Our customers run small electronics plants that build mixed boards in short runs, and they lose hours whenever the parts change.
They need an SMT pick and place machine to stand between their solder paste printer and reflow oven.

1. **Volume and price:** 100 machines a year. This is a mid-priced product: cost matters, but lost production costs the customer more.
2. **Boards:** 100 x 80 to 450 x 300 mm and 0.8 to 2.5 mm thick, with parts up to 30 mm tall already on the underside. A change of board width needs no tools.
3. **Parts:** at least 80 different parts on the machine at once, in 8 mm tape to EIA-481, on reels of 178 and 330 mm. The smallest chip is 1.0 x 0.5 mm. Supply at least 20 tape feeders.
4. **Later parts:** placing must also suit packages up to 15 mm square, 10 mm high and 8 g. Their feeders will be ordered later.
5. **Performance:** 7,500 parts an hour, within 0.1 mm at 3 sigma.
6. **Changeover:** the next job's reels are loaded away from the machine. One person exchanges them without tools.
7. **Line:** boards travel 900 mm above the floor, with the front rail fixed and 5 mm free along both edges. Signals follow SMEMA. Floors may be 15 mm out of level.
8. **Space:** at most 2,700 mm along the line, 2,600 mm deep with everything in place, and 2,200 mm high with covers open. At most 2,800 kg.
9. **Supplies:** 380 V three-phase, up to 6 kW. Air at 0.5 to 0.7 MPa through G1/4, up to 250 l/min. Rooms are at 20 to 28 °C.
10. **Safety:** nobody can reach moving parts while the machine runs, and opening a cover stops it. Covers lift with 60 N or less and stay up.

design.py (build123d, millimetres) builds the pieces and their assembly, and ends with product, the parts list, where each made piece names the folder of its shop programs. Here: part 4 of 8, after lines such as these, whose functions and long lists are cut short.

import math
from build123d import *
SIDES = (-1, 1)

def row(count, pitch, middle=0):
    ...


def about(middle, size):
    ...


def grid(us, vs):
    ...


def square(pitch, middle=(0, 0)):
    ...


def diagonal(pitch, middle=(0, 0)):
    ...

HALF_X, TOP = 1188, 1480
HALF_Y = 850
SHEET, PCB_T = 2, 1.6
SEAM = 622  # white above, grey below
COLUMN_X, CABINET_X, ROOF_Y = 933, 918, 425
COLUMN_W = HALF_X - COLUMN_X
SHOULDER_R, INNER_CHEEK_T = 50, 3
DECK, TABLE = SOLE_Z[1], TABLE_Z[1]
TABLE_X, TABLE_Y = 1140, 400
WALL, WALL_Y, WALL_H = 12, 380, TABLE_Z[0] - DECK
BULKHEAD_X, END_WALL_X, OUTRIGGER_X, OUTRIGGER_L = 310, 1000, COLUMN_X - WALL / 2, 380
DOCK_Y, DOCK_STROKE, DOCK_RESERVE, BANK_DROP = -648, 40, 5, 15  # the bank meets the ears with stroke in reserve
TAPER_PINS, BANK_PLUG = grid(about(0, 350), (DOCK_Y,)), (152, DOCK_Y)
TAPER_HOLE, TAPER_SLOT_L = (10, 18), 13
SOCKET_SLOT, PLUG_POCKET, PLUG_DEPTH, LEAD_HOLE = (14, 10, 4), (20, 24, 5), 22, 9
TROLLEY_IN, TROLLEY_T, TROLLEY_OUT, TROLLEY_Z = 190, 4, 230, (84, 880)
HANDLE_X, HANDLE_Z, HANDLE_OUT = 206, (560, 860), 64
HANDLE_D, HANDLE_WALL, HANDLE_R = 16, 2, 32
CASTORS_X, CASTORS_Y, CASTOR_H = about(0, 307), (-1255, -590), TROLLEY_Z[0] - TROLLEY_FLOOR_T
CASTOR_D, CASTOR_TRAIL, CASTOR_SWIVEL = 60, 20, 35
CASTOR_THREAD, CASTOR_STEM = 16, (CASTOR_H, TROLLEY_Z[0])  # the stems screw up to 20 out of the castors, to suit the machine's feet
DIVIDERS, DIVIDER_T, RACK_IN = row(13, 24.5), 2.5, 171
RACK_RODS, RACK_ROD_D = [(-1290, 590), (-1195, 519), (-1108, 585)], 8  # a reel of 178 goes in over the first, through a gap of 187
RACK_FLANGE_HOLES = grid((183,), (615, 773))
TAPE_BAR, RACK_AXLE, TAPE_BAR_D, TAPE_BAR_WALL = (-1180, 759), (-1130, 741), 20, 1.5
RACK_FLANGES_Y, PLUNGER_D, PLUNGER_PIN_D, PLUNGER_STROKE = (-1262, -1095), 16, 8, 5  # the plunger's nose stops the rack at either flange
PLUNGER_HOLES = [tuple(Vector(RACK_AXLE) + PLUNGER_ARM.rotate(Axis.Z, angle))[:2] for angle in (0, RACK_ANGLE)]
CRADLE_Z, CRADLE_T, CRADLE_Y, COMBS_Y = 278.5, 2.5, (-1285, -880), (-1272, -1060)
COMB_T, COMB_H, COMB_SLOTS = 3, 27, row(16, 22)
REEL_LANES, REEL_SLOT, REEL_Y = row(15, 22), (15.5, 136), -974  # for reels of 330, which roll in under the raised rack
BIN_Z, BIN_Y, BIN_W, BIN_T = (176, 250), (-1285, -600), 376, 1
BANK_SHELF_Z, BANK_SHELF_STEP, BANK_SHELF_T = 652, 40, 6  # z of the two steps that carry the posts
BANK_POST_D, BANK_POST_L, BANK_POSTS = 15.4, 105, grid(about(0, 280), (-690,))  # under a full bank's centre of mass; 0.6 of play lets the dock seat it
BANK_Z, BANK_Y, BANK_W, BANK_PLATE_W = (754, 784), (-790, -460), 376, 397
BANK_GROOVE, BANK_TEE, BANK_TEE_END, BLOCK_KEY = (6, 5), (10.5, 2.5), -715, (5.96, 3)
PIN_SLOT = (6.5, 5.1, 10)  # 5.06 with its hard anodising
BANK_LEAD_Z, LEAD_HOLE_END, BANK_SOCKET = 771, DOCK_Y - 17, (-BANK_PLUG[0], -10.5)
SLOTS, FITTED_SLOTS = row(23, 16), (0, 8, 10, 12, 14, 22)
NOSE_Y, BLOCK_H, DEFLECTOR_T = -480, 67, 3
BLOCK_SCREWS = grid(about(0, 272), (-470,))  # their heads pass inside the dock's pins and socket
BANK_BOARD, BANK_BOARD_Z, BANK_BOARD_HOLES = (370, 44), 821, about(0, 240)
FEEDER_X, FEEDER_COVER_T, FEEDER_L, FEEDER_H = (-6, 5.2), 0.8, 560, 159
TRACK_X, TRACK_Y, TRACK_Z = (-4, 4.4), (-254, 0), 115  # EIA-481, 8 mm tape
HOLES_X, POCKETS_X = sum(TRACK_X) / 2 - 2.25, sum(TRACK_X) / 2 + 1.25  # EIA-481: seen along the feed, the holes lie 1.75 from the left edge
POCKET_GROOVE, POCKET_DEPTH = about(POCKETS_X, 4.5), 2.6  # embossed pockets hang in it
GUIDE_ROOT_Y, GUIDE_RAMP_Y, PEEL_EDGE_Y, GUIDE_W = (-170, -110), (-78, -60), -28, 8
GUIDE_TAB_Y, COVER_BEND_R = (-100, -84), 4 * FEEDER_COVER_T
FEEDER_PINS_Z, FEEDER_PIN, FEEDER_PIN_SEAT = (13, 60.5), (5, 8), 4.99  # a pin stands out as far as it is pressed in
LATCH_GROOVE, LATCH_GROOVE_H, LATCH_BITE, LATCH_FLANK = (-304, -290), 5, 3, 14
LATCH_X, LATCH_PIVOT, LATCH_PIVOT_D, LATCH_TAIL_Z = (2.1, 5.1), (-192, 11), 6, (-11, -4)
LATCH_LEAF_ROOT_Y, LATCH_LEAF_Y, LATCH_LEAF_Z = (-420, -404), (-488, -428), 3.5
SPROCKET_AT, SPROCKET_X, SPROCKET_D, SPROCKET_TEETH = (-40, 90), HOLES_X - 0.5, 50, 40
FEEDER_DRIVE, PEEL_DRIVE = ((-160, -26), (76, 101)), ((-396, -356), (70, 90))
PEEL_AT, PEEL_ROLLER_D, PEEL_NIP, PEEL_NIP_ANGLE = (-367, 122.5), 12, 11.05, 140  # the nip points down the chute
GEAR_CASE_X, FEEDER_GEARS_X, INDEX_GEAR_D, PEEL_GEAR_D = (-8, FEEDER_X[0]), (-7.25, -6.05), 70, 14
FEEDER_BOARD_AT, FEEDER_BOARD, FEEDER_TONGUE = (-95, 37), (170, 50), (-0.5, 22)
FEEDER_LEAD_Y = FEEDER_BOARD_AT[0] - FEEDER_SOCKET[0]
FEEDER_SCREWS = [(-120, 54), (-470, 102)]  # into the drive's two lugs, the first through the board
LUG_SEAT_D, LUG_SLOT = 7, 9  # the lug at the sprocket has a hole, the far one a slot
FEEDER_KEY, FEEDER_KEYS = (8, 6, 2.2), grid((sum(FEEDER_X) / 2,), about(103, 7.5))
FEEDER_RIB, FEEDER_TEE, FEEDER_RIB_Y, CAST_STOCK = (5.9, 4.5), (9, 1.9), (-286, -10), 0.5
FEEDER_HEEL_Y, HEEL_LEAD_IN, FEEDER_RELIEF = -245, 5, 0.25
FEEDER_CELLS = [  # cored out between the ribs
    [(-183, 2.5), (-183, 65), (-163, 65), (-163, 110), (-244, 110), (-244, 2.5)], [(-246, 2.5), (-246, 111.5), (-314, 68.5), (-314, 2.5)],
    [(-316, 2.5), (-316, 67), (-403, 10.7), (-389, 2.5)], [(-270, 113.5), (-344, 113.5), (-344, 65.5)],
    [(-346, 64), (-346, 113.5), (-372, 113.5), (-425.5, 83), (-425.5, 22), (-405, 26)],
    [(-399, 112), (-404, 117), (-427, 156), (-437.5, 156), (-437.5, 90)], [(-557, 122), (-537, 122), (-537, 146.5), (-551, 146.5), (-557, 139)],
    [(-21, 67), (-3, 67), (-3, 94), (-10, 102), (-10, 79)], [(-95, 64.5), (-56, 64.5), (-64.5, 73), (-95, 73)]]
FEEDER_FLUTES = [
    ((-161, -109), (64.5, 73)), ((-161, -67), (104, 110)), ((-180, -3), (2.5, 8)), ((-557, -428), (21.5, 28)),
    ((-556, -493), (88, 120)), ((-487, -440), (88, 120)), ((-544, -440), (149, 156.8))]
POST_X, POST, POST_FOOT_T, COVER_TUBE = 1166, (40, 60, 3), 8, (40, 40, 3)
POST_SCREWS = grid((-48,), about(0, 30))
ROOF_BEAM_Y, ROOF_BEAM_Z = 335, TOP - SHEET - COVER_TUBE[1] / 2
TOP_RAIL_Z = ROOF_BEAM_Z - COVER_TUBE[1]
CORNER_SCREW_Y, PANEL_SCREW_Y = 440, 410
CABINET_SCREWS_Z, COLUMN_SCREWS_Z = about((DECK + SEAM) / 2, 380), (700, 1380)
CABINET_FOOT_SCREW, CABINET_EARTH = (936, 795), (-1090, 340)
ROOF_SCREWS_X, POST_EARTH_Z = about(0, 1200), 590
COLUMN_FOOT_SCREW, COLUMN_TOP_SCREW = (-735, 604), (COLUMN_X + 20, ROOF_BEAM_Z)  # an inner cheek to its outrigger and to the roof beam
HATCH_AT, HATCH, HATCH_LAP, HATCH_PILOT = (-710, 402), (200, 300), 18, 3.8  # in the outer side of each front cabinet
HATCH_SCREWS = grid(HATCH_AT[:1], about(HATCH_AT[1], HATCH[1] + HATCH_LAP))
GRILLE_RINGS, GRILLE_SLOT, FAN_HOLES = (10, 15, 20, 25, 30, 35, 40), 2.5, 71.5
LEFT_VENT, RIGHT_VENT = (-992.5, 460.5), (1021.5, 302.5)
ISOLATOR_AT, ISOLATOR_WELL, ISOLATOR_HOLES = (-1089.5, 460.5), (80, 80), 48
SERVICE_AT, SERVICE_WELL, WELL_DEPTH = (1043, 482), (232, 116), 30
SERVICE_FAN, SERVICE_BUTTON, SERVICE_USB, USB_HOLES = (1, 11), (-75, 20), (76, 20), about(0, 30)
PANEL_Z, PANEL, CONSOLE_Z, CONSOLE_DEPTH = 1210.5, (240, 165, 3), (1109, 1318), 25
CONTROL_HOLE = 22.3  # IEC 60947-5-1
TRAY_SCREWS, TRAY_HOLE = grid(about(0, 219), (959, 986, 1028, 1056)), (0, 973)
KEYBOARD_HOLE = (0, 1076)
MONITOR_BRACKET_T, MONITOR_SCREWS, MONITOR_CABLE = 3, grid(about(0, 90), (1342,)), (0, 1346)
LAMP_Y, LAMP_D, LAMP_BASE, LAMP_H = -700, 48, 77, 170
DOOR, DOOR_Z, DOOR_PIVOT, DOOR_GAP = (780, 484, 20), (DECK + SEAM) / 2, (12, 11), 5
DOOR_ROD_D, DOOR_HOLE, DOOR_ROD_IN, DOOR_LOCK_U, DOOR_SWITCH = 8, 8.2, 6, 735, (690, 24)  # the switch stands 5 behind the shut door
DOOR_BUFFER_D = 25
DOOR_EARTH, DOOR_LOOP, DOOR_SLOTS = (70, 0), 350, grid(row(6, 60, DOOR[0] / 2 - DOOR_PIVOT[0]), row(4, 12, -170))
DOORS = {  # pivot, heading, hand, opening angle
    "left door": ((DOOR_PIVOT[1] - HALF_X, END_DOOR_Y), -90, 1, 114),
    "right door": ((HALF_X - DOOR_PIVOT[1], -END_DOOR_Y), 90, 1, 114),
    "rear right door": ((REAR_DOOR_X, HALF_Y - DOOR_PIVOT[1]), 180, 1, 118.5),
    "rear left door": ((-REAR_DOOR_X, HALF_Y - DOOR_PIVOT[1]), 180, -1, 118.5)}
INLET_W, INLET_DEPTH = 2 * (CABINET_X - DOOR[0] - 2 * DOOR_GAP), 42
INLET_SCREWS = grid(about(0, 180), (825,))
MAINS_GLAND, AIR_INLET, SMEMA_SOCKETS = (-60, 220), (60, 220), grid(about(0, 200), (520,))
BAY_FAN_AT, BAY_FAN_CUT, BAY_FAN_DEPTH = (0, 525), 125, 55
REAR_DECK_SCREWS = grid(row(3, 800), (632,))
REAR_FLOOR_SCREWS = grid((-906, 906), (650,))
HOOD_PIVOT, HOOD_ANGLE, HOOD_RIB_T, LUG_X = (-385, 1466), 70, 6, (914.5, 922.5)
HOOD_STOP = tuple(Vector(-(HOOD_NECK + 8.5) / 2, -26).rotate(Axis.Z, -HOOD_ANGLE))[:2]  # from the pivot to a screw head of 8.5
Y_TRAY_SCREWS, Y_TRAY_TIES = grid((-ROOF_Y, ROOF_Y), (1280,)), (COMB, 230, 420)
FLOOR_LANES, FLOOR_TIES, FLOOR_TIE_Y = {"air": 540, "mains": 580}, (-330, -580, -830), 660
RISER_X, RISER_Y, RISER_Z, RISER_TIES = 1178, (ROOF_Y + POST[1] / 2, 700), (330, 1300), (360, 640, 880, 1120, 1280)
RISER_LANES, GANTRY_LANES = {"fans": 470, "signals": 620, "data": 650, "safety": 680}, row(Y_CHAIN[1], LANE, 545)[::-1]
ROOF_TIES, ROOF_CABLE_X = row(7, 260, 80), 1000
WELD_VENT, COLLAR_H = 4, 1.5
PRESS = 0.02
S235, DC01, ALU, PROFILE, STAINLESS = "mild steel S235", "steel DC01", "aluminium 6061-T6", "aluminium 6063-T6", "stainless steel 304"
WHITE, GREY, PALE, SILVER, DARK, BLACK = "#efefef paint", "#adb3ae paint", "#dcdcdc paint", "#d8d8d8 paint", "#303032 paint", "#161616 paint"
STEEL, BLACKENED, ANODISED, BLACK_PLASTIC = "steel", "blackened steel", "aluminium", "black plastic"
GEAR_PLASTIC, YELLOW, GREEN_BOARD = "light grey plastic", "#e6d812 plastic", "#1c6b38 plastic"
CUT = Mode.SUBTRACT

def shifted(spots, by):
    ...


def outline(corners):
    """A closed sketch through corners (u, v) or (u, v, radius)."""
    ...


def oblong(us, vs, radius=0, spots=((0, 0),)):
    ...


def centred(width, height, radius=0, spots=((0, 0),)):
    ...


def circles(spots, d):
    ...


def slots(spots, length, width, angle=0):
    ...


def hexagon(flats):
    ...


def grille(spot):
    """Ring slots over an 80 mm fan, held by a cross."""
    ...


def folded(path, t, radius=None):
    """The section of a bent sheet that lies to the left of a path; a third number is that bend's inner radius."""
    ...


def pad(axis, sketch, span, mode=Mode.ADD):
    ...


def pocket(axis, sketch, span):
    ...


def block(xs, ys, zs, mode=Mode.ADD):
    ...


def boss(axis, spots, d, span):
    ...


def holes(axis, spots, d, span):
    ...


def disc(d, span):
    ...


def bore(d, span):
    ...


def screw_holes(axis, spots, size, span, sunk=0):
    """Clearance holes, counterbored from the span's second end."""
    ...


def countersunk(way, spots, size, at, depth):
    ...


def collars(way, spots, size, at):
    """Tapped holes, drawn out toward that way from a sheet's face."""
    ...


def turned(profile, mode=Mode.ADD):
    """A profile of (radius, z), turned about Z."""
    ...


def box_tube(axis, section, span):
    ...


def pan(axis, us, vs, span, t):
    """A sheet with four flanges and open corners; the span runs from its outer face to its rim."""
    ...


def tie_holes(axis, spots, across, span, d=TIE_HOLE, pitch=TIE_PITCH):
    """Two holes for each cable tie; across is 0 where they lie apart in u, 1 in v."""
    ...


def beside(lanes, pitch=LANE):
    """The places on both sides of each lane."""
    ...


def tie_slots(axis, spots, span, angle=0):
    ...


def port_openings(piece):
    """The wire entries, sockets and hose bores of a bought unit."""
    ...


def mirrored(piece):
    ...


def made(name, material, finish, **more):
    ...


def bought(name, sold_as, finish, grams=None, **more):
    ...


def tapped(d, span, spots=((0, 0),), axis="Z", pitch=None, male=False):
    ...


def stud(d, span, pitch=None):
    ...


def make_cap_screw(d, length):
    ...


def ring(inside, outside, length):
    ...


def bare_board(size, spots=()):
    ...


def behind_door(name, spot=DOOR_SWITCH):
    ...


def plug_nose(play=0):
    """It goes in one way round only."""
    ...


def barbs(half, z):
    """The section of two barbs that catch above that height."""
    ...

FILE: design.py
@made("Trolley handle", S235, "#e6e6e6 paint")
def make_trolley_handle():
    low, high = HANDLE_Z
    with BuildPart() as part:
        with BuildLine(Plane.YZ):
            FilletPolyline((0, low), (-HANDLE_OUT, low), (-HANDLE_OUT, high), (0, high), radius=HANDLE_R)
        with BuildSketch(Plane.XZ):
            with Locations((0, low)):
                Circle(HANDLE_D / 2)
                Circle(HANDLE_D / 2 - HANDLE_WALL, mode=CUT)
        sweep()
    return part.part


CASTOR = "height-adjustable twin-wheel swivel castor 60, 78 to 98 high, stem M16 x 1.5 with lock nut"

@bought("Castor body", CASTOR, "#2c2c2c plastic", 180, threads=stud(CASTOR_THREAD, CASTOR_STEM, 1.5))
def make_castor_body():
    axle = [(-CASTOR_TRAIL, CASTOR_D / 2)]
    with BuildPart() as part:
        pad("X", outline([(-44, 22, 6), (12, 22, 10), (12, 64, 3), (-30, 64, 6), (-44, 46)]), about(0, 20))
        disc(20, (60, CASTOR_H))
        pad("Z", Rot(0, 0, 30) * hexagon(24), (CASTOR_H - 8, CASTOR_H))  # its lock nut
        disc(CASTOR_THREAD, CASTOR_STEM)
        holes("X", axle, 8.1, about(0, 20))
    return part.part


@bought("Castor wheels", CASTOR, "#2c2c2c plastic", 110)
def make_castor_wheels():
    r = CASTOR_D / 2
    with BuildPart() as part:
        turned([(0, 0), (4, 0), (4, 10.2), (r, 10.2, 1.5), (r, 26, 3), (14, 30.5, 30), (0, 30.5)])
        mirror(about=Plane.XY)
    return part.part


@bought("Braked castor body", CASTOR, "#2c2c2c plastic", 188, threads=stud(CASTOR_THREAD, CASTOR_STEM, 1.5))
def make_braked_castor_body():
    with BuildPart() as part:
        add(make_castor_body())
        block(about(0, 24), (-62, -48), (47, 60))
        block(about(0, 16), (-62, -48), (47, 53), CUT)
        pad("X", oblong((-48, -30), (55, 59.5)), about(0, 16))
    return part.part


RACK_OUTLINE = [(-1095, 560, 20), (-1160, 510, 20), (-1240, 510, 20), (-1298, 535, 15)]


@made("Reel divider", DC01, WHITE)
def make_reel_divider():
    span = about(0, DIVIDER_T)
    with BuildPart() as part:
        pad("X", outline(RACK_OUTLINE + [(-1298, 682, 8), (-1095, 692, 15)]), span)
        holes("X", RACK_RODS, RACK_ROD_D + 0.2, span)
        holes("X", [(-1197, 605)], 120, span)
    return part.part


@made("Rack right cheek", DC01, "#c4c4c4 paint")
def make_rack_right_cheek():
    web, (face, back), edge = (RACK_IN, RACK_IN + DIVIDER_T), RACK_FLANGES_Y, TROLLEY_IN - 0.5
    with BuildPart() as part:
        pad("X", outline(RACK_OUTLINE + [(-1298, 598), (face + 8, 598), (face + 8, 787), (-1150, 787, 15), (back - 8, 750, 15), (back - 8, 595), (back, 595)]), web)
        pad("Z", folded([(RACK_IN, face + 10), (RACK_IN, face), (edge, face)], DIVIDER_T), (601, 787))
        pad("Z", folded([(edge, back), (RACK_IN, back), (RACK_IN, back - 10)], DIVIDER_T), (598, 680))
        holes("X", RACK_RODS, RACK_ROD_D + 0.2, web)
        holes("X", [TAPE_BAR], WELD_VENT, web)
        holes("X", [RACK_AXLE], TAPE_BAR_D + 0.5, web)
        holes("X", PLUNGER_HOLES, PLUNGER_PIN_D + 1, web)
        screw_holes("Y", RACK_FLANGE_HOLES, 4, (face, face + DIVIDER_T))
    return part.part


@made("Rack left cheek", DC01, "#c4c4c4 paint")
def make_rack_left_cheek():
    return mirrored(make_rack_right_cheek())


@made("Rack rod", S235, WHITE)
def make_rack_rod():
    with BuildPart() as part:
        disc(RACK_ROD_D, about(0, 2 * (RACK_IN + DIVIDER_T)))
    return part.part


@made("Tape bar", S235, WHITE)
def make_tape_bar():
    return ring(TAPE_BAR_D - 2 * TAPE_BAR_WALL, TAPE_BAR_D, 2 * RACK_IN)


@made("Rack axle", S235, "#9a9a9a paint")
def make_rack_axle():
    """The tapes run over it, so they keep their length when the rack swings up."""
    return ring(TAPE_BAR_D - 2 * TAPE_BAR_WALL, TAPE_BAR_D, 2 * TROLLEY_IN)


RACK_PLUNGER = "sprung index plunger M16 x 1.5, pin 8"
PLUNGER_TIP = RACK_IN - TROLLEY_IN - TROLLEY_T
PLUNGER_NOSE = PLUNGER_TIP + PLUNGER_STROKE


@bought("Plunger body", RACK_PLUNGER, BLACKENED, 35, threads=stud(PLUNGER_D, (0, -TROLLEY_T - 2), 1.5))
def make_plunger_body():
    with BuildPart() as part:
        disc(PLUNGER_D, (PLUNGER_NOSE, 0))
        pad("Z", hexagon(19), (0, 8))
        bore(PLUNGER_PIN_D + 0.1, (PLUNGER_NOSE, 8))
        bore(11.1, (-8, PLUNGER_STROKE - 5))
    return part.part


@bought("Plunger pin", RACK_PLUNGER, BLACK_PLASTIC, 25)
def make_plunger_pin():
    with BuildPart() as part:
        disc(PLUNGER_PIN_D, (PLUNGER_TIP, 8))
        disc(11, (-8, -5))
        turned([(0, 8), (7, 8), (7, 16), (14, 20), (14, 26, 3), (0, 26)])
    return part.part


@made("Reel cradle", DC01, "#8e8e8e paint")
def make_reel_cradle():
    """Large reels stand 15 deep in the slots of its floor. Its corners are relieved."""
    half, (front, rear), t, floor = TROLLEY_IN, CRADLE_Y, CRADLE_T, CRADLE_Z + CRADLE_T
    with BuildPart() as part:
        pad("Y", folded([(0, CRADLE_Z), (half, CRADLE_Z), (half, 412)], t), (front + 4, rear))
        pad("Z", folded([(half - 15, front - 4), (half, front - 4), (half, front + 5)], t), (308, 412))
        pad("X", folded([(rear + 8, floor - 18), (rear + 8, floor), (front - 4, floor), (front - 4, floor - 12)], t), (0, half - 8))
        mirror(about=Plane.YZ)
        pocket("Z", centred(*REEL_SLOT, 0.5, grid(REEL_LANES, (REEL_Y,))), (CRADLE_Z, floor))
    return part.part


def comb(gaps):
    """Welded to the cradle's floor and both its walls, it braces the trolley's sides."""
    half = [(TROLLEY_IN - CRADLE_T - 3, 0), (TROLLEY_IN - CRADLE_T, 3), (TROLLEY_IN - CRADLE_T, COMB_H)]
    with BuildPart() as part:
        pad("Y", outline(half + [(-x, z) for x, z in reversed(half)]), about(0, COMB_T))
        pocket("Y", gaps, about(0, COMB_T))
    return part.part


@made("Reel comb", S235, "#343434 paint")
def make_reel_comb():
    return comb(slots(grid(COMB_SLOTS, (COMB_H,)), 38, 3, 90))


@made("Lane comb", S235, "#343434 paint")
def make_lane_comb():
    """Its teeth keep the large reels upright."""
    return comb(centred(REEL_SLOT[0], 42, 1, grid(REEL_LANES, (COMB_H,))))


@made("Bin shelf", DC01, "#b4b4b4 paint")
def make_bin_shelf():
    front, rear, top = BIN_Y[0] - 4, BIN_Y[1], BIN_Z[0]
    with BuildPart() as part:
        pad("X", folded([(rear, top + 20), (rear, top), (front, top), (front, top - 24)], SHEET), (-TROLLEY_IN, TROLLEY_IN))
    return part.part


@made("Tape bin", STAINLESS, "stainless steel")
def make_tape_bin():
    front, top, t = BIN_Y[0], BIN_Z[1], BIN_T
    with BuildPart() as part:
        pan("Z", about(0, BIN_W), BIN_Y, (BIN_Z[0], top - 2 * t), t)
        pad("X", folded([(front - 12, top - t), (front, top - t), (front, top - 10)], t), about(0, BIN_W - 4 * t))  # finger lip
    return part.part


@made("Bank shelf", S235, DARK)
def make_bank_shelf():
    low = BANK_SHELF_Z - BANK_SHELF_T
    high = low + BANK_SHELF_STEP
    with BuildPart() as part:
        pad("X", folded([(-826, 760), (-826, high), (-766, high), (-726, low), (BANK_POSTS[0][1] + 18, low)], BANK_SHELF_T, 8), (-TROLLEY_IN, TROLLEY_IN))
        pocket("Z", oblong(about(0, 220), (-785, 0), 10), (low, high + BANK_SHELF_T))
        holes("Z", BANK_POSTS, 12, (low, BANK_SHELF_Z))
    return part.part


@made("Bank post", STAINLESS, STEEL)
def make_bank_post():
    with BuildPart() as part:
        turned([(0, -6), (5.45, -6), (5.95, -5.5), (5.95, 0), (BANK_POST_D / 2, 0), (BANK_POST_D / 2, BANK_POST_L - 2), (7, BANK_POST_L), (0, BANK_POST_L)])
    return part.part


@made("Bank bush", "bronze CuSn12", "bronze")
def make_bank_bush():
    low = BANK_SHELF_Z + BANK_DROP - BANK_Z[0]
    with BuildPart() as part:
        disc(26, (low, 0))
        disc(22 + 2 * PRESS, (0, 18))
        chamfer(part.edges().sort_by(Axis.Z)[-1], 0.8)
        bore(16, (low, 18))
    return part.part


@made("Feeder plate", ALU, "#553312 anodised")
def make_feeder_plate():
    """Its T-slots hold the feeders' heels down, and their latches drop behind its front ledge."""
    low, top = BANK_Z
    ledge = top - BANK_GROOVE[1]
    with BuildPart() as part:
        block(about(0, BANK_PLATE_W), BANK_Y, BANK_Z)
        pocket("Z", oblong(about(0, BANK_GROOVE[0]), BANK_Y, 0, grid(SLOTS, (0,))), (top - BANK_GROOVE[1], top))
        pocket("Z", slots(grid(SLOTS, BANK_Y[:1]), 2 * (BANK_TEE_END - BANK_Y[0]) + BANK_TEE[0], BANK_TEE[0], 90), (ledge, ledge + BANK_TEE[1]))
        block(about(0, BANK_PLATE_W), (BANK_Y[0], NOSE_Y + LATCH_GROOVE[1]), (ledge, top), CUT)
        block(about(0, BANK_PLATE_W), [NOSE_Y + y for y in LATCH_GROOVE], (ledge - LATCH_GROOVE_H, top), CUT)
        holes("Z", BANK_POSTS, 22, (low, low + 20))
        holes("Z", TAPER_PINS[1:], TAPER_HOLE[0], (low, low + TAPER_HOLE[1]))
        pocket("Z", slots(TAPER_PINS[:1], TAPER_SLOT_L, TAPER_HOLE[0]), (low, low + TAPER_HOLE[1] - 1))
        pocket("Z", centred(*PLUG_POCKET, [BANK_PLUG]), (low, low + PLUG_DEPTH))
        holes("Y", [(BANK_PLUG[0], BANK_LEAD_Z)], LEAD_HOLE, (LEAD_HOLE_END, BANK_Y[1]))  # for the plug's leads
        screw_holes("Z", BLOCK_SCREWS, 5, BANK_Z)
    return part.part


@made("Locating block", ALU, "#2c2410 anodised")
def make_locating_block():
    """Its key lies in the plate's middle groove. A feeder's lower pin has a hole, its upper one a slot."""
    span, low, (key_w, key_h), (slot_l, pin_d, slot_depth) = (NOSE_Y, BANK_Y[1]), BANK_Z[1], BLOCK_KEY, PIN_SLOT
    with BuildPart() as part:
        block(about(0, BANK_W), span, (low, low + BLOCK_H))
        block(about(0, key_w), span, (low - key_h, low))
        pocket("Y", slots(grid(about(0, key_w + 9), (low,)), 9, 7), span)  # the cutter runs out beside the key
        holes("Y", grid(SLOTS, (low + FEEDER_PINS_Z[0],)), pin_d, span)
        pocket("Y", slots(grid(SLOTS, (low + FEEDER_PINS_Z[1],)), slot_l, pin_d, 90), (NOSE_Y, NOSE_Y + slot_depth))
        pocket("Y", slots(grid(SLOTS, (BANK_BOARD_Z,)), 32, 8, 90), span)
        holes("Z", BLOCK_SCREWS, 5, (low, low + 12))
        holes("Y", grid(BANK_BOARD_HOLES, (BANK_BOARD_Z,)), 3, (span[1] - 10, span[1]))
    return part.part


@made("Bank board", "FR4", BLACK_PLASTIC)
def make_bank_board():
    return bare_board(BANK_BOARD, grid(BANK_BOARD_HOLES, (0,)))


@bought("Bank plug", "snap-in blind-mate plug, keyed, 4 poles, with angled outlet, 24 V 4 A", BLACK_PLASTIC, 10, material="PA6")
def make_bank_plug():
    """Its leads are threaded first; then it is pushed straight up, until its barbs catch in their drilling."""
    (width, length, radius), catch = PLUG_POCKET, BANK_LEAD_Z - BANK_Z[0] - LEAD_HOLE / 2 + 0.3
    with BuildPart() as part:
        pad("Z", centred(width - 0.2, length - 0.2, radius), (4, catch))
        pad("X", barbs(length / 2 - 0.1, catch), about(0, 3))
        pocket("Z", centred(8, 1.5, 0, grid((0,), about(0, length - 4.5))), (6, PLUG_DEPTH))  # the barbs spring back into these
        disc(10, (catch, PLUG_DEPTH))
        pocket("Z", plug_nose(0.2), (4, 12.5))
    return part.part


@made("Tape deflector", DC01, "#222222 paint")
def make_tape_deflector():
    """It turns the empty tape down through its window, toward the chute."""
    back, t = -410, DEFLECTOR_T
    span = (BANK_Z[0] - t, BANK_Z[0])
    with BuildPart() as part:
        pad("X", folded([(NOSE_Y, span[0]), (back, span[0]), (back, 880), (back - 35, 903)], t), about(0, BANK_W + 2))
        pocket("Z", oblong(about(0, BANK_W - 12), (BANK_Y[1], back + t), 3), span)
        pocket("Y", oblong(about(0, BANK_W - 12), (span[0] - t, span[0] + 4 * t), 3), (back - 3 * t, back))
        screw_holes("Z", BLOCK_SCREWS, 5, span)
    return part.part


# ---------------------------------------------------------------- Tape feeder
def drafted(sketch, span, angle, mode=Mode.ADD, radius=0):
    """A form in the feeder's die: it narrows along X, from the span's first end."""
    with BuildPart() as form:
        extrude(sketch, abs(span[1] - span[0]), taper=angle)
        if radius:
            fillet(form.edges().group_by(Axis.Z)[-1], radius)
        if span[1] < span[0]:
            mirror(about=Plane.XY, mode=Mode.REPLACE)
    add(Plane.YZ.offset(span[0]) * form.part, mode=mode)


def feeder_form():
    """The casting's outside with the sprocket's recess, parted on x = 0, with stock on sole, rib and nose."""
    tail, rim, stock = -FEEDER_L, TRACK_Z + 1, CAST_STOCK
    side = outline([(stock, -stock), (stock, 95), (-18, rim, 15), (-400, rim, 6), (-425, FEEDER_H, 10),
                    (tail + 15, FEEDER_H, 8), (tail, 140), (tail, 8), (-400, 8, 6), (-390, -stock)])
    with BuildPart() as part:
        for x in FEEDER_X:
            drafted(side, (0, x), 2)
            for ys, width in (((FEEDER_RIB_Y[0], FEEDER_HEEL_Y + 1), FEEDER_TEE[0]), ((FEEDER_HEEL_Y, FEEDER_RIB_Y[1]), FEEDER_RIB[0])):
                drafted(oblong(ys, (-FEEDER_RIB[1] - stock, 2)), (0, math.copysign(width / 2 + stock, x)), 2)
        drafted(circles([SPROCKET_AT], SPROCKET_D + 5), (FEEDER_X[0], 0), 3, CUT)
    return part.part


def feeder_casting():
    """A web of 2 with rim and ribs, cored from the cover's side."""
    tail, face, top, latch = -FEEDER_L - 5, FEEDER_X[1], TRACK_Z + 4, LATCH_X[0] - 0.2
    rooms = [outline([(tail, 10.7), (-408, 10.7, 60), (-241, top), (-265, top), (-265, 114), (-410, 19.3, 52), (tail, 19.3)]),  # tape channel
             oblong((tail - 5, -428), (30, 86), 5), outline([(-367, top), (-390, top), (-390, 114), (-446, 82), (-432, 82)]),  # box and chute for the cover tape
             oblong(about(FEEDER_BOARD_AT[0], FEEDER_BOARD[0] - 3), about(FEEDER_BOARD_AT[1], FEEDER_BOARD[1] - 3), 2),  # behind the board
             oblong((-16, 3), about(FEEDER_BOARD_AT[1], 36)), oblong(about(FEEDER_LEAD_Y, 10), (55, 80))]  # contacts, motor leads
    cells = [outline([(*corner, 2) for corner in cell]) for cell in FEEDER_CELLS] + [oblong(*cell, 2) for cell in FEEDER_FLUTES]
    with BuildPart() as part:
        add(feeder_form())
        for room in rooms:
            drafted(room, (face, TRACK_X[0]), 3, CUT, 0.6)
        for cell in cells:
            drafted(cell, (face, TRACK_X[0] + 0.5), 3, CUT, 1)
        drafted(outline([(-210, 3), (-210, 20), (-324, 20), (-404, 8), (-404, -3), (-289, -3), (-289, 3)]), (face, latch), 3, CUT)  # the latch lies between these ribs and the cover
        drafted(circles([LATCH_PIVOT], LATCH_PIVOT_D + 4), (TRACK_X[0], latch), 3)
        drafted(circles([LATCH_PIVOT], LATCH_PIVOT_D), (latch, face), 1)
        drafted(oblong((-535, -440), (122, 147), 10), FEEDER_X[::-1], 3, CUT)  # handle
        for ys, zs in (FEEDER_DRIVE, PEEL_DRIVE):
            drafted(oblong((ys[0] - 0.7, ys[1] + 0.7), (zs[0] - 0.7, zs[1] + 0.7), 4), FEEDER_X[::-1], 3, CUT)
        drafted(centred(FEEDER_BOARD[0] + 0.6, FEEDER_BOARD[1] + 0.6, 3, [FEEDER_BOARD_AT]), (face, face - PCB_T), 5, CUT)
    return part.part


def sole_section(heel):
    """What is milled away under the sole: round the T of the heel, or round the relieved rib ahead of it."""
    (rib_w, rib_h), (tee_w, tee_h), relief = FEEDER_RIB, FEEDER_TEE, FEEDER_RELIEF
    tee = [(10, 0), (rib_w / 2, 0), (rib_w / 2, tee_h - rib_h), (tee_w / 2, tee_h - rib_h), (tee_w / 2, -rib_h)]
    half = [(10, -10), *(tee if heel else [(10, relief), (rib_w / 2 - relief, relief), (rib_w / 2 - relief, -rib_h)])]
    return half + [(-x, z) for x, z in reversed(half)]


@made("Feeder body", "aluminium A380", "#e8e8e8 paint")
def make_feeder_body():
    """Sole, rib, nose and tape track are milled. It stands on its lower pin and its heel; between them sole and rib are relieved."""
    pin_l = FEEDER_PIN[1]
    with BuildPart() as part:
        add(feeder_casting())
        pocket("Y", outline(sole_section(True)), (-FEEDER_L, pin_l))
        pocket("Y", outline(sole_section(False)), (FEEDER_HEEL_Y, pin_l))
        for side in SIDES:
            neck, edge = side * FEEDER_RIB[0] / 2, side * FEEDER_TEE[0] / 2
            pocket("Z", outline([(neck, FEEDER_HEEL_Y), (edge, FEEDER_HEEL_Y - HEEL_LEAD_IN), (edge, FEEDER_HEEL_Y)][::side]), (-FEEDER_RIB[1], -1))
        block(FEEDER_X, (0, pin_l), (-FEEDER_RIB[1], TRACK_Z), CUT)
        holes("Y", grid((0,), FEEDER_PINS_Z), FEEDER_PIN_SEAT, (-pin_l - 1, 0))
        block(TRACK_X, TRACK_Y, (TRACK_Z, FEEDER_H), CUT)
        block(POCKET_GROOVE, TRACK_Y, (TRACK_Z - POCKET_DEPTH, TRACK_Z), CUT)
        holes("X", FEEDER_SCREWS[:1], LUG_SEAT_D, FEEDER_X)
        pocket("X", slots(FEEDER_SCREWS[1:], LUG_SLOT, LUG_SEAT_D), FEEDER_X)
    return part.part


@bought("Feeder pin", "hardened and ground dowel pin ISO 8734 5 m6 x 16", STEEL, 2.4, material="steel")
def make_feeder_pin():
    with BuildPart() as part:
        disc(FEEDER_PIN[0] + 0.012, about(0, 2 * FEEDER_PIN[1]))
        chamfer(part.edges().filter_by(GeomType.CIRCLE), 0.8)
    return part.part


@made("Feeder latch", "spring steel", BLACKENED)
def make_feeder_latch():
    """Its tooth rides over the bank's ledge and wedges behind it at 6 degrees to its own way, which locks itself and pushes the feeder home with 20 N.
    10 N under its tail lift it out."""
    (y, z), (rear, front), (low, high), tail = LATCH_PIVOT, LATCH_GROOVE, LATCH_TAIL_Z, 2 - FEEDER_L
    (tip, root), lean = about(-BANK_GROOVE[1], 2 * LATCH_BITE), LATCH_BITE * math.tan(math.radians(LATCH_FLANK))
    with BuildPart() as part:
        pad("X", outline([(y + 7, z - 7, 6), (y + 7, z + 7, 6), (y - 8, z + 7, 10), (y - 23, 14, 20), (-322, 14, 10), (-402, high, 20), (tail, high, 3), (tail, low, 3),
                          (-400, low, 20), (-318, root, 5), (rear - lean, root, 1), (rear + lean, tip, 0.5), (rear + 3, tip, 1), (front - 2, root - 1, 1), (front - 2, z - 7, 1.5)]), LATCH_X)
        holes("X", [LATCH_PIVOT], LATCH_PIVOT_D + 0.1, LATCH_X)
    return part.part


@made("Feeder cover", "stainless spring steel 301", "stainless steel")
def make_feeder_cover():
    """A leaf of its top flange is the tape guide, which presses the tape on its ledges with 1.2 N; the cover tape is peeled back round its end.
    Its tab lifts it 5 off the teeth, at a quarter of the strip's strength. A leaf of the bottom flange presses the latch down."""
    t, r, tail, low, rest = FEEDER_COVER_T, COVER_BEND_R, -FEEDER_L, LATCH_LEAF_Z, LATCH_TAIL_Z[1]
    span, top, (knee, hip) = (FEEDER_X[1], FEEDER_X[1] + t), TRACK_Z + 1 + r + t, LATCH_LEAF_Y
    with BuildPart() as part:
        pad("X", folded([(GUIDE_ROOT_Y[1], top - t), (GUIDE_RAMP_Y[0], top - t), (GUIDE_RAMP_Y[1], TRACK_Z), (PEEL_EDGE_Y, TRACK_Z)], t, r), about(sum(TRACK_X) / 2, GUIDE_W))
        pad("Z", oblong((GEAR_CASE_X[0], 0), GUIDE_TAB_Y, 2), (top - t, top))
        pad("X", folded([(knee - 8, rest), (knee, rest), (hip, low), (LATCH_LEAF_ROOT_Y[0], low)], t, r), (FEEDER_X[0], LATCH_X[1]))
        pocket("Z", oblong((span[0] - r - 0.2, span[1] + 2), about(0, 5), 1, grid((0,), (GUIDE_ROOT_Y[1], LATCH_LEAF_ROOT_Y[0]))), (0, top))  # bend reliefs
        pad("X", outline([(-1, 0.5), (-1, 94), (-20, TRACK_Z), (tail, TRACK_Z), (tail, 10), (-400, 10, 3), (-390, 0.5, 3)]), span)
        pad("Y", folded([(FEEDER_X[0], low), (span[1], low), (span[1], 12)], t, r), LATCH_LEAF_ROOT_Y)
        pad("Y", folded([(span[1], TRACK_Z - 5), (span[1], top), (FEEDER_X[0], top)], t, r), GUIDE_ROOT_Y)
        pocket("Z", slots([(HOLES_X, SPROCKET_AT[0])], 20, 1.5, 90), (TRACK_Z, top))  # for the teeth
        screw_holes("X", FEEDER_SCREWS, 3, span)
    return part.part


def d_shaft(d):
    with BuildSketch() as sketch:
        Circle(d / 2)
        with Locations((0, d - 0.5)):
            Rectangle(d, d, mode=CUT)
    return sketch.sketch


@made("Sprocket", "stainless steel 420", STEEL)
def make_sprocket():
    """Its teeth enter the 1.5 holes at 4 mm pitch of EIA-481 tape."""
    with BuildPart() as part:
        with BuildSketch():
            Circle(SPROCKET_D / 2)
            with PolarLocations(SPROCKET_D / 2, SPROCKET_TEETH):
                Polygon((-0.3, -0.6), (1.5, -0.25), (1.5, 0.25), (-0.3, 0.6), align=None)
        extrude(amount=1)
        pocket("Z", d_shaft(4.04), (0, 1))
    return part.part


FEEDER_MOTOR = "feeder drive: flat brushless gear motor with encoder, peel gear motor with sprung pinch rollers on a slip clutch, and foil with two jog keys, 24 V 5 W"


@bought("Feeder motor case", FEEDER_MOTOR, BLACKENED, 140, threads=tapped(3, (FEEDER_X[1] - PCB_T, -4), FEEDER_SCREWS[:1], "X") + tapped(3, (FEEDER_X[1], -4), FEEDER_SCREWS[1:], "X"))
def make_feeder_motor_case():
    """Both motors stand on one side plate, in which the leads of peel motor and keys run forward."""
    (ys, zs), (y, z), gear_room = FEEDER_DRIVE, PEEL_AT, (FEEDER_GEARS_X[0] - 0.05, FEEDER_X[0])
    counter, keys = tuple(Vector(PEEL_AT) + Vector(PEEL_NIP, 0).rotate(Axis.Z, PEEL_NIP_ANGLE))[:2], (-FEEDER_L - 1, -FEEDER_L)
    with BuildPart() as part:
        pad("X", oblong((ys[0] - 4, ys[1] + 4), (zs[0] - 4, zs[1] + 4), 6), GEAR_CASE_X)
        boss("X", [SPROCKET_AT], INDEX_GEAR_D + 4, GEAR_CASE_X)
        pad("X", oblong(about(0, 12), (-6, 20), 0, FEEDER_SCREWS[:1]), GEAR_CASE_X)
        pad("X", oblong((FEEDER_SCREWS[1][0] - 7, ys[0] + 6), (zs[1] - 10, FEEDER_SCREWS[1][1] + 6), 3), GEAR_CASE_X)
        pad("X", oblong((PEEL_DRIVE[0][0] - 4, PEEL_DRIVE[0][1] + 4), (PEEL_DRIVE[1][0] - 4, z + 15), 6), GEAR_CASE_X)
        pad("X", oblong((keys[0], FEEDER_SCREWS[1][0]), (FEEDER_KEYS[0][1] - 1.5, FEEDER_KEYS[1][1] + 1.5)), GEAR_CASE_X)
        pad("Y", centred(*FEEDER_KEY, FEEDER_KEYS), keys)  # feed and back; the foil is one piece with the plate
        pad("Y", oblong((GEAR_CASE_X[0], 0), about(0, 2), 0, [(0, height) for _, height in FEEDER_KEYS]), keys)
        for motor in (FEEDER_DRIVE, PEEL_DRIVE):
            pad("X", oblong(*motor, 4), FEEDER_X)
        block((SPROCKET_X - 0.3, FEEDER_X[1]), (SPROCKET_AT[0] - 30, ys[1]), zs, CUT)
        for lug, end in zip(FEEDER_SCREWS, (FEEDER_X[1] - PCB_T, FEEDER_X[1])):
            boss("X", [lug], 6.9, (FEEDER_X[0], end))
        holes("X", FEEDER_SCREWS, 3, (-4, FEEDER_X[1]))
        pad("X", oblong((y - 16, y + 10), (z - 6, z + 14), 4), (FEEDER_X[0], TRACK_X[0]))
        boss("X", [counter], 10, (TRACK_X[0], 4))  # sprung counter roller
        holes("X", [SPROCKET_AT], INDEX_GEAR_D + 1, gear_room)
        holes("X", [PEEL_AT], PEEL_GEAR_D + 1, gear_room)
        holes("X", [SPROCKET_AT, PEEL_AT], 4.1, (FEEDER_X[0], SPROCKET_X))
    return part.part


@bought("Index motor shaft", FEEDER_MOTOR, STEEL, 30)
def make_index_motor_shaft():
    with BuildPart() as part:
        disc(INDEX_GEAR_D, FEEDER_GEARS_X)
        disc(4, (FEEDER_GEARS_X[1], SPROCKET_X))
        pad("Z", d_shaft(4), (SPROCKET_X, SPROCKET_X + 2))
    return part.part


@bought("Peel roller", FEEDER_MOTOR, "#2a78c8 plastic", 2)
def make_peel_roller():
    with BuildPart() as part:
        disc(PEEL_GEAR_D, FEEDER_GEARS_X)
        disc(4, (FEEDER_GEARS_X[1], 0))
        disc(PEEL_ROLLER_D, (-3.9, 4))
    return part.part


@made("Feeder board", "FR4", GREEN_BOARD)
def make_feeder_board():
    """Its tongue carries six spring pins to the nose."""
    (y, z), (screw_y, screw_z), (tip, width) = FEEDER_BOARD_AT, FEEDER_SCREWS[0], FEEDER_TONGUE
    u, v = FEEDER_BOARD[0] / 2, FEEDER_BOARD[1] / 2
    half = [(u, v, 3), (-u, v, 3), (-u, width / 2, 1), (y - tip, width / 2, 1)]
    with BuildPart() as part:
        pad("Z", outline(half + [(a, -b, r) for a, b, r in reversed(half)]), (0, PCB_T))
        holes("Z", [(y - screw_y, screw_z - z)], 3.2, (0, PCB_T))
    return part.part


# ---------------------------------------------------------------- Cover frame
@made("Post foot", S235, GREY)
def make_post_foot():
    with BuildPart() as part:
        pad("Z", oblong((-70, POST[0] / 2), about(0, POST[1]), 5), (0, POST_FOOT_T))
        screw_holes("Z", POST_SCREWS, 8, (0, POST_FOOT_T))
    return part.part


@made("Cover post", S235, GREY)
def make_cover_post():
    with BuildPart() as part:
        box_tube("Z", POST, (DECK + POST_FOOT_T, TOP_RAIL_Z - COVER_TUBE[1] / 2))
        holes("X", grid((PANEL_SCREW_Y - ROOF_Y, CORNER_SCREW_Y - ROOF_Y), CABINET_SCREWS_Z + COLUMN_SCREWS_Z), 5, (0, POST[0]))
        holes("X", [(0, Y_TRAY_SCREWS[0][1])], 5, (-POST[0], 0))
        holes("X", [(0, POST_EARTH_Z)], 6, (-POST[0], 0))
    return part.part


@made("Top rail", S235, GREY)
def make_top_rail():
    with BuildPart() as part:
        box_tube("Y", COVER_TUBE, about(0, 2 * ROOF_Y + POST[1]))
        holes("Z", grid((0,), (-ROOF_BEAM_Y, ROOF_BEAM_Y)), 6, about(0, COVER_TUBE[1]))  # M6 through both walls
    return part.part


@made("Roof beam", S235, GREY)
def make_roof_beam():
    with BuildPart() as part:
        box_tube("X", COVER_TUBE, about(0, 2 * POST_X + 30))
        screw_holes("Z", grid((-POST_X, POST_X), (0,)), 6, about(0, COVER_TUBE[1]), COVER_TUBE[1] / 2)
        holes("Z", grid(ROOF_SCREWS_X, (0,)), 3, (0, COVER_TUBE[1]))
        holes("Y", grid(about(0, 2 * COLUMN_TOP_SCREW[0]), (0,)), 5, (-COVER_TUBE[0], 0))
        tie_holes("Y", [(-x, 0) for x in ROOF_TIES], 1, (0, COVER_TUBE[0]))
    return part.part


@bought("Roof beam screw", "socket cap screw M6 x 45, threaded up to the head", BLACKENED, 10, material="steel", threads=stud(6, (0, -45)))
def make_roof_beam_screw():
    """Its thread holds in both walls of the top rail."""
    return make_cap_screw(6, 45)


@made("Riser plate", DC01, GREY)
def make_riser_plate():
    """The cables that climb a column are tied to it."""
    span = about(0, SHEET)
    with BuildPart() as part:
        pad("X", oblong(RISER_Y, RISER_Z, 5), span)
        tie_slots("X", grid(beside([*RISER_LANES.values(), *GANTRY_LANES]), RISER_TIES), span, 90)
    return part.part


@made("Hood lug", S235, GREY)
def make_hood_lug():
    root = -HOOD_PIVOT[0] - ROOF_BEAM_Y - COVER_TUBE[0] / 2
    span = about(0, LUG_X[1] - LUG_X[0])
    with BuildPart() as part:
        pad("X", outline([(root, -22), (root, 6), (10, 11), (-36, 11, 5), (-36, -4, 5)]), span)
        holes("X", [(0, 0)], 6, span)
        holes("X", [HOOD_STOP], 5, span)
    return part.part


# ---------------------------------------------------------------- Cabinets and doors
def cabinet_shell():
    """The front right corner: outer side, front, and a return to the outrigger that is flanged at top and bottom."""
    edge, flanged = -ROOF_Y + POST[1] / 2, (-HALF_Y + 15, -WALL_Y - OUTRIGGER_L - 2)
    with BuildPart() as part:
        pad("Z", folded([(CABINET_X, flanged[0]), (CABINET_X, -HALF_Y), (HALF_X, -HALF_Y), (HALF_X, edge)], SHEET), (DECK, SEAM))
        pad("Y", folded([(CABINET_X + 32, SEAM), (CABINET_X, SEAM), (CABINET_X, DECK), (CABINET_X + 32, DECK)], SHEET), flanged)
        pocket("X", slots(grid((flanged[0] - 1.5,), (DECK, SEAM)), 14, 3, 90), (CABINET_X, CABINET_X + SHEET))  # bend reliefs
        screw_holes("X", grid((-CORNER_SCREW_Y,), CABINET_SCREWS_Z), 5, (HALF_X - SHEET, HALF_X))
        screw_holes("Z", [(CABINET_FOOT_SCREW[0], -CABINET_FOOT_SCREW[1])], 5, (DECK, SEAM))
    return part.part


def front_cabinet():
    with BuildPart() as part:
        add(cabinet_shell())
        pocket("X", centred(*HATCH, 10, [HATCH_AT]), (HALF_X - SHEET, HALF_X))
        holes("X", HATCH_SCREWS, HATCH_PILOT, (HALF_X - SHEET, HALF_X))
    return part.part

@made("Cabinet hatch", DC01, GREY)
def make_cabinet_hatch():
    """Behind it lie the isolator's terminals, 100 in, and the fans."""
    with BuildPart() as part:
        pad("Z", centred(*(size + 2 * HATCH_LAP for size in HATCH), 8), (0, SHEET))
        screw_holes("Z", [(0, z - HATCH_AT[1]) for _, z in HATCH_SCREWS], 5, (0, SHEET))
    return part.part


def fan_opening(way, spot, at):
    pocket(way[1], grille(spot), about(at, 2 * SHEET))
    countersunk(way, diagonal(FAN_HOLES, spot), 3, at, SHEET)


@made("Right cabinet", DC01, GREY)
def make_right_cabinet():
    with BuildPart() as part:
        add(front_cabinet())
        fan_opening("-Y", RIGHT_VENT, -HALF_Y)
        pocket("Y", centred(*SERVICE_WELL, 2, [SERVICE_AT]), (-HALF_Y, SHEET - HALF_Y))
    return part.part


@made("Left cabinet", DC01, GREY)
def make_left_cabinet():
    with BuildPart() as part:
        add(mirrored(front_cabinet()))
        fan_opening("-Y", LEFT_VENT, -HALF_Y)
        pocket("Y", centred(*ISOLATOR_WELL, 2, [ISOLATOR_AT]), (-HALF_Y, SHEET - HALF_Y))
    return part.part


@made("Rear cabinet", DC01, GREY)
def make_rear_cabinet():
    return cabinet_shell()


def well(size):
    """A recess with its floor's face on z = 0."""
    pan("Z", about(0, size[0] + 2 * SHEET), about(0, size[1] + 2 * SHEET), (-SHEET, WELL_DEPTH - SHEET), SHEET)


@made("Isolator well", DC01, "#3c3c3c paint")
def make_isolator_well():
    with BuildPart() as part:
        well(ISOLATOR_WELL)
        bore(50, (-SHEET, 0))
        collars("-Z", square(ISOLATOR_HOLES), 4, -SHEET)
    return part.part


@made("Service well", DC01, "#626462 paint")
def make_service_well():
    span = (-SHEET, 0)
    with BuildPart() as part:
        well(SERVICE_WELL)
        pocket("Z", grille(SERVICE_FAN), span)
        screw_holes("Z", square(FAN_HOLES, SERVICE_FAN) + shifted(grid(USB_HOLES, (0,)), SERVICE_USB), 3, span)
        holes("Z", [SERVICE_BUTTON], CONTROL_HOLE, span)
        pocket("Z", centred(17, 10, 1, [SERVICE_USB]), span)
    return part.part


FAN, FAN_THREADS = "fan 80 x 80 x 25, 24 V 3 W", tapped(3, (0, -25), square(FAN_HOLES))


@bought("Fan", FAN, BLACK_PLASTIC, 85, threads=FAN_THREADS)
@bought("Service fan", FAN, "#a87660 plastic", 85, threads=FAN_THREADS)
def make_fan():
    with BuildPart() as part:
        pad("Z", centred(80, 80, 4), (-25, 0))
        bore(77, (-25, 0))
        disc(32, (-25, -3))
        pad("Z", centred(78, 4), (-25, -22))
        with BuildSketch(Plane.XY.offset(-12)):
            with PolarLocations(0, 7):
                Polygon((14, -5), (36, -4), (33, 16), (14, 4), align=None)
        extrude(amount=2)
        holes("Z", square(FAN_HOLES), 3, (-25, 0))
    return part.part


ISOLATOR = "rotary isolator switch, 3 poles and earth terminal, 400 V 32 A"


@bought("Isolator body", ISOLATOR, "#a09a10 plastic", 160)
def make_isolator_body():
    with BuildPart() as part:
        pad("Z", centred(64, 64, 2), (0, 4))
        disc(48, (-55, 10))
        bore(8.1, (-10, 10))
        bore(20.2, (-16.1, -9.9))
        screw_holes("Z", square(ISOLATOR_HOLES), 4, (0, 4))
        port_openings("Isolator body")
    return part.part


@bought("Isolator knob", ISOLATOR, "#b8504c plastic", 20)
def make_isolator_knob():
    with BuildPart() as part:
        disc(20, (-16, -10))
        disc(8, (-10, 11))
        disc(40, (10.1, 15))
        pad("Z", slots([(0, 0)], 42, 9, 90), (15, 28))
    return part.part


@bought("USB socket", "panel coupler USB-A", "#12a012 plastic", 12, threads=tapped(3, (0, -8), grid(USB_HOLES, (0,))))
def make_usb_socket():
    with BuildPart() as part:
        pad("Z", slots([(0, 0)], 38, 12), (-8, 0))
        pad("Z", centred(16.5, 9.5, 1), (-25, 3))
        pocket("Z", centred(12.5, 5.1), (-6, 3))
        holes("Z", grid(USB_HOLES, (0,)), 3, (-8, 0))
        port_openings("USB socket")
    return part.part


@made("Door", DC01, GREY)
def make_door():
    """It turns with its rod, on Z; its face looks to -Y. Whichever way up it hangs, its lower lip meets the buffer and works the switch."""
    (width, height, depth), (edge, face) = DOOR, DOOR_PIVOT
    rim, lips = depth - face, (2 * SHEET - edge, width - edge - 2 * SHEET)
    with BuildPart() as part:
        pan("Y", (-edge, width - edge), about(0, height), (-face, rim), SHEET)
        block(lips, (rim - 2 * SHEET, rim), about(0, height), CUT)
        for side in SIDES:
            pad("X", folded([(rim, side * (height / 2 - 11)), (rim, side * height / 2), (0, side * height / 2)][::side], SHEET), lips)
        bore(DOOR_HOLE, about(0, height))
        holes("Y", [(DOOR_LOCK_U, 0)], 22.2, (-face, SHEET - face))
        pocket("Y", slots(DOOR_SLOTS, 50, 4), (-face, SHEET - face))
    return part.part


@made("Door rod", S235, GREY)
def make_door_rod():
    with BuildPart() as part:
        disc(DOOR_ROD_D, about(0, SEAM - DECK + 2 * DOOR_ROD_IN))
    return part.part


DOOR_LOCK = "snap-in quarter-turn lock with cam"


@bought("Lock housing", DOOR_LOCK, "chrome", 35)
def make_lock_housing():
    with BuildPart() as part:
        turned([(0, -42.8), (10, -42.8), (10, -10), (11.6, -SHEET - 0.05), (11, -SHEET - 0.05), (11, 0), (14, 0), (13, 4), (0, 4)])
        bore(12.1, (-43, 4))
    return part.part


@bought("Lock cam", DOOR_LOCK, "zinc steel", 40)
def make_lock_cam():
    with BuildPart() as part:
        disc(12, (-43, 3))
        pad("Z", oblong((-10, 42), about(0, 20), 3), (-46, -43))
        pocket("Z", centred(2, 9), (0, 3))
    return part.part


@bought("Door buffer", "door stop 25 x 25, rubber sleeve on a steel core, M8 stud", "black rubber", 45, threads=stud(8, (0, -12)))
def make_door_buffer():
    """A door that is pushed shut at 1 m/s sinks 3 into it."""
    with BuildPart() as part:
        turned([(0, -12), (4, -12), (4, 0), (DOOR_BUFFER_D / 2, 0), (DOOR_BUFFER_D / 2, 25, 3), (0, 25)])
    return part.part


@bought("Door switch", "inductive safety switch on M6 stud, range 8 to the side, two channels, 24 V", "#c0281e plastic", 25, threads=stud(6, (0, -10)))
def make_door_switch():
    with BuildPart() as part:
        disc(6, (-10, 0))
        disc(20, (0, 32))
    return part.part


@made("Inlet panel", DC01, GREY)
def make_inlet_panel():
    face = (HALF_Y - SHEET, HALF_Y)
    with BuildPart() as part:
        pan("Y", about(0, INLET_W), (DECK, SEAM), (HALF_Y, HALF_Y - INLET_DEPTH), SHEET)
        screw_holes("Z", INLET_SCREWS, 5, (DECK, DECK + SHEET))
        collars("-Z", INLET_SCREWS, 5, SEAM - SHEET)
        holes("Y", [MAINS_GLAND], 25.3, face)
        holes("Y", [AIR_INLET] + SMEMA_SOCKETS, CONTROL_HOLE, face)
        pocket("Y", centred(BAY_FAN_CUT, BAY_FAN_CUT, 0, [BAY_FAN_AT]), face)
    return part.part


@bought("Bay fan", "snap-in exhaust fan 148 x 148 with grille, 100 m3/h, 24 V 7 W", GEAR_PLASTIC, 420, material="ABS")
def make_bay_fan():
    """It draws the air from the doors' slots up over the drives: their 300 W warm it by 9 K."""
    body, behind = BAY_FAN_CUT - 0.2, -SHEET - 0.05
    barb = [(body / 2, behind - 8), (body / 2 + 0.7, behind)]
    with BuildPart() as part:
        pad("Z", centred(148, 148, 6), (0, 5))
        pad("Z", centred(body, body, 4), (-BAY_FAN_DEPTH, 0))
        pad("X", outline(barb + [(-v, z) for v, z in reversed(barb)]), about(0, 20))
        pocket("Z", centred(24, 1.5, 0, grid((0,), about(0, body - 4.5))), (behind - 14, 0))  # the barbs spring back into these
        bore(112, (-BAY_FAN_DEPTH, 0))
        pocket("Z", centred(112, 5, 0, grid((0,), row(14, 8))), (0, 5))
        disc(44, (-BAY_FAN_DEPTH, -20))
        pad("Z", centred(114, 5), (-BAY_FAN_DEPTH, 3 - BAY_FAN_DEPTH))
        with BuildSketch(Plane.XY.offset(-36)):
            with PolarLocations(0, 7):
                Polygon((20, -7), (53, -6), (48, 23), (20, 6), align=None)
        extrude(amount=2)
    return part.part


@made("Rear floor", DC01, GREY)
def make_rear_floor():
    with BuildPart() as part:
        pad("Z", oblong((-915, 915), (500, 802), 3), (0, SHEET))
        screw_holes("Z", REAR_FLOOR_SCREWS, 5, (0, SHEET))
        tie_slots("Z", grid(FLOOR_TIES, beside(FLOOR_LANES.values())), (0, SHEET))
        tie_slots("Z", grid(beside(behind_door(name)[0] for name in DOORS if "rear" in name), (FLOOR_TIE_Y,)), (0, SHEET), 90)
    return part.part


@made("Rear deck", DC01, WHITE)
def make_rear_deck():
    with BuildPart() as part:
        pad("X", folded([(TABLE_Y, TABLE), (TABLE_Y, SEAM), (HALF_Y, SEAM), (HALF_Y, 938), (800, 938)], SHEET), about(0, 2 * COLUMN_X - 4))
        screw_holes("Y", REAR_DECK_SCREWS, 5, (TABLE_Y, TABLE_Y + SHEET))
        screw_holes("Z", INLET_SCREWS, 5, (SEAM, SEAM + SHEET))
        holes("Z", [DOORS[name][0] for name in DOORS if "rear" in name], DOOR_HOLE, (SEAM, SEAM + SHEET))
    return part.part


# ---------------------------------------------------------------- Columns, roof and guards
@made("Column wrap", DC01, WHITE)
def make_column_wrap():
    with BuildPart() as part:
        pad("X", folded([(-ROOF_Y - 1, TOP), (-HALF_Y, TOP, SHOULDER_R - SHEET), (-HALF_Y, SEAM)], SHEET), about(0, COLUMN_W))
    return part.part


@made("Console wrap", DC01, WHITE)
def make_console_wrap():
    face = (-HALF_Y, SHEET - HALF_Y)
    with BuildPart() as part:
        add(make_column_wrap())
        pocket("Y", centred(200, 120, 8, [(0, PANEL_Z)]), face)
        holes("Y", [TRAY_HOLE], 22, face)
        pocket("Y", slots([KEYBOARD_HOLE], 26, 11) + slots([MONITOR_CABLE], 38, 16), face)
        collars("+Y", TRAY_SCREWS, 4, face[1])
        screw_holes("Y", MONITOR_SCREWS, 5, face)
        holes("Z", [(0, LAMP_Y)], CONTROL_HOLE, (TOP - SHEET, TOP))
    return part.part


@made("Rear console wrap", DC01, WHITE)
def make_rear_console_wrap():
    face = (-HALF_Y, SHEET - HALF_Y)
    with BuildPart() as part:
        add(make_column_wrap())
        pocket("Y", slots([MONITOR_CABLE], 38, 16), face)
        holes("Y", [(0, PANEL_Z)], CONTROL_HOLE, face)  # rear stop button
        screw_holes("Y", MONITOR_SCREWS, 5, face)
    return part.part


def cheek_outline():
    return outline([(-ROOF_Y - 1, SEAM), (-ROOF_Y - 1, TOP - SHEET), (SHEET - HALF_Y, TOP - SHEET, SHOULDER_R - SHEET), (SHEET - HALF_Y, SEAM)])


@made("Outer cheek", DC01, WHITE)
def make_outer_cheek():
    with BuildPart() as part:
        pad("X", cheek_outline(), about(0, SHEET))
        screw_holes("X", grid((-CORNER_SCREW_Y,), COLUMN_SCREWS_Z), 5, about(0, SHEET))
    return part.part
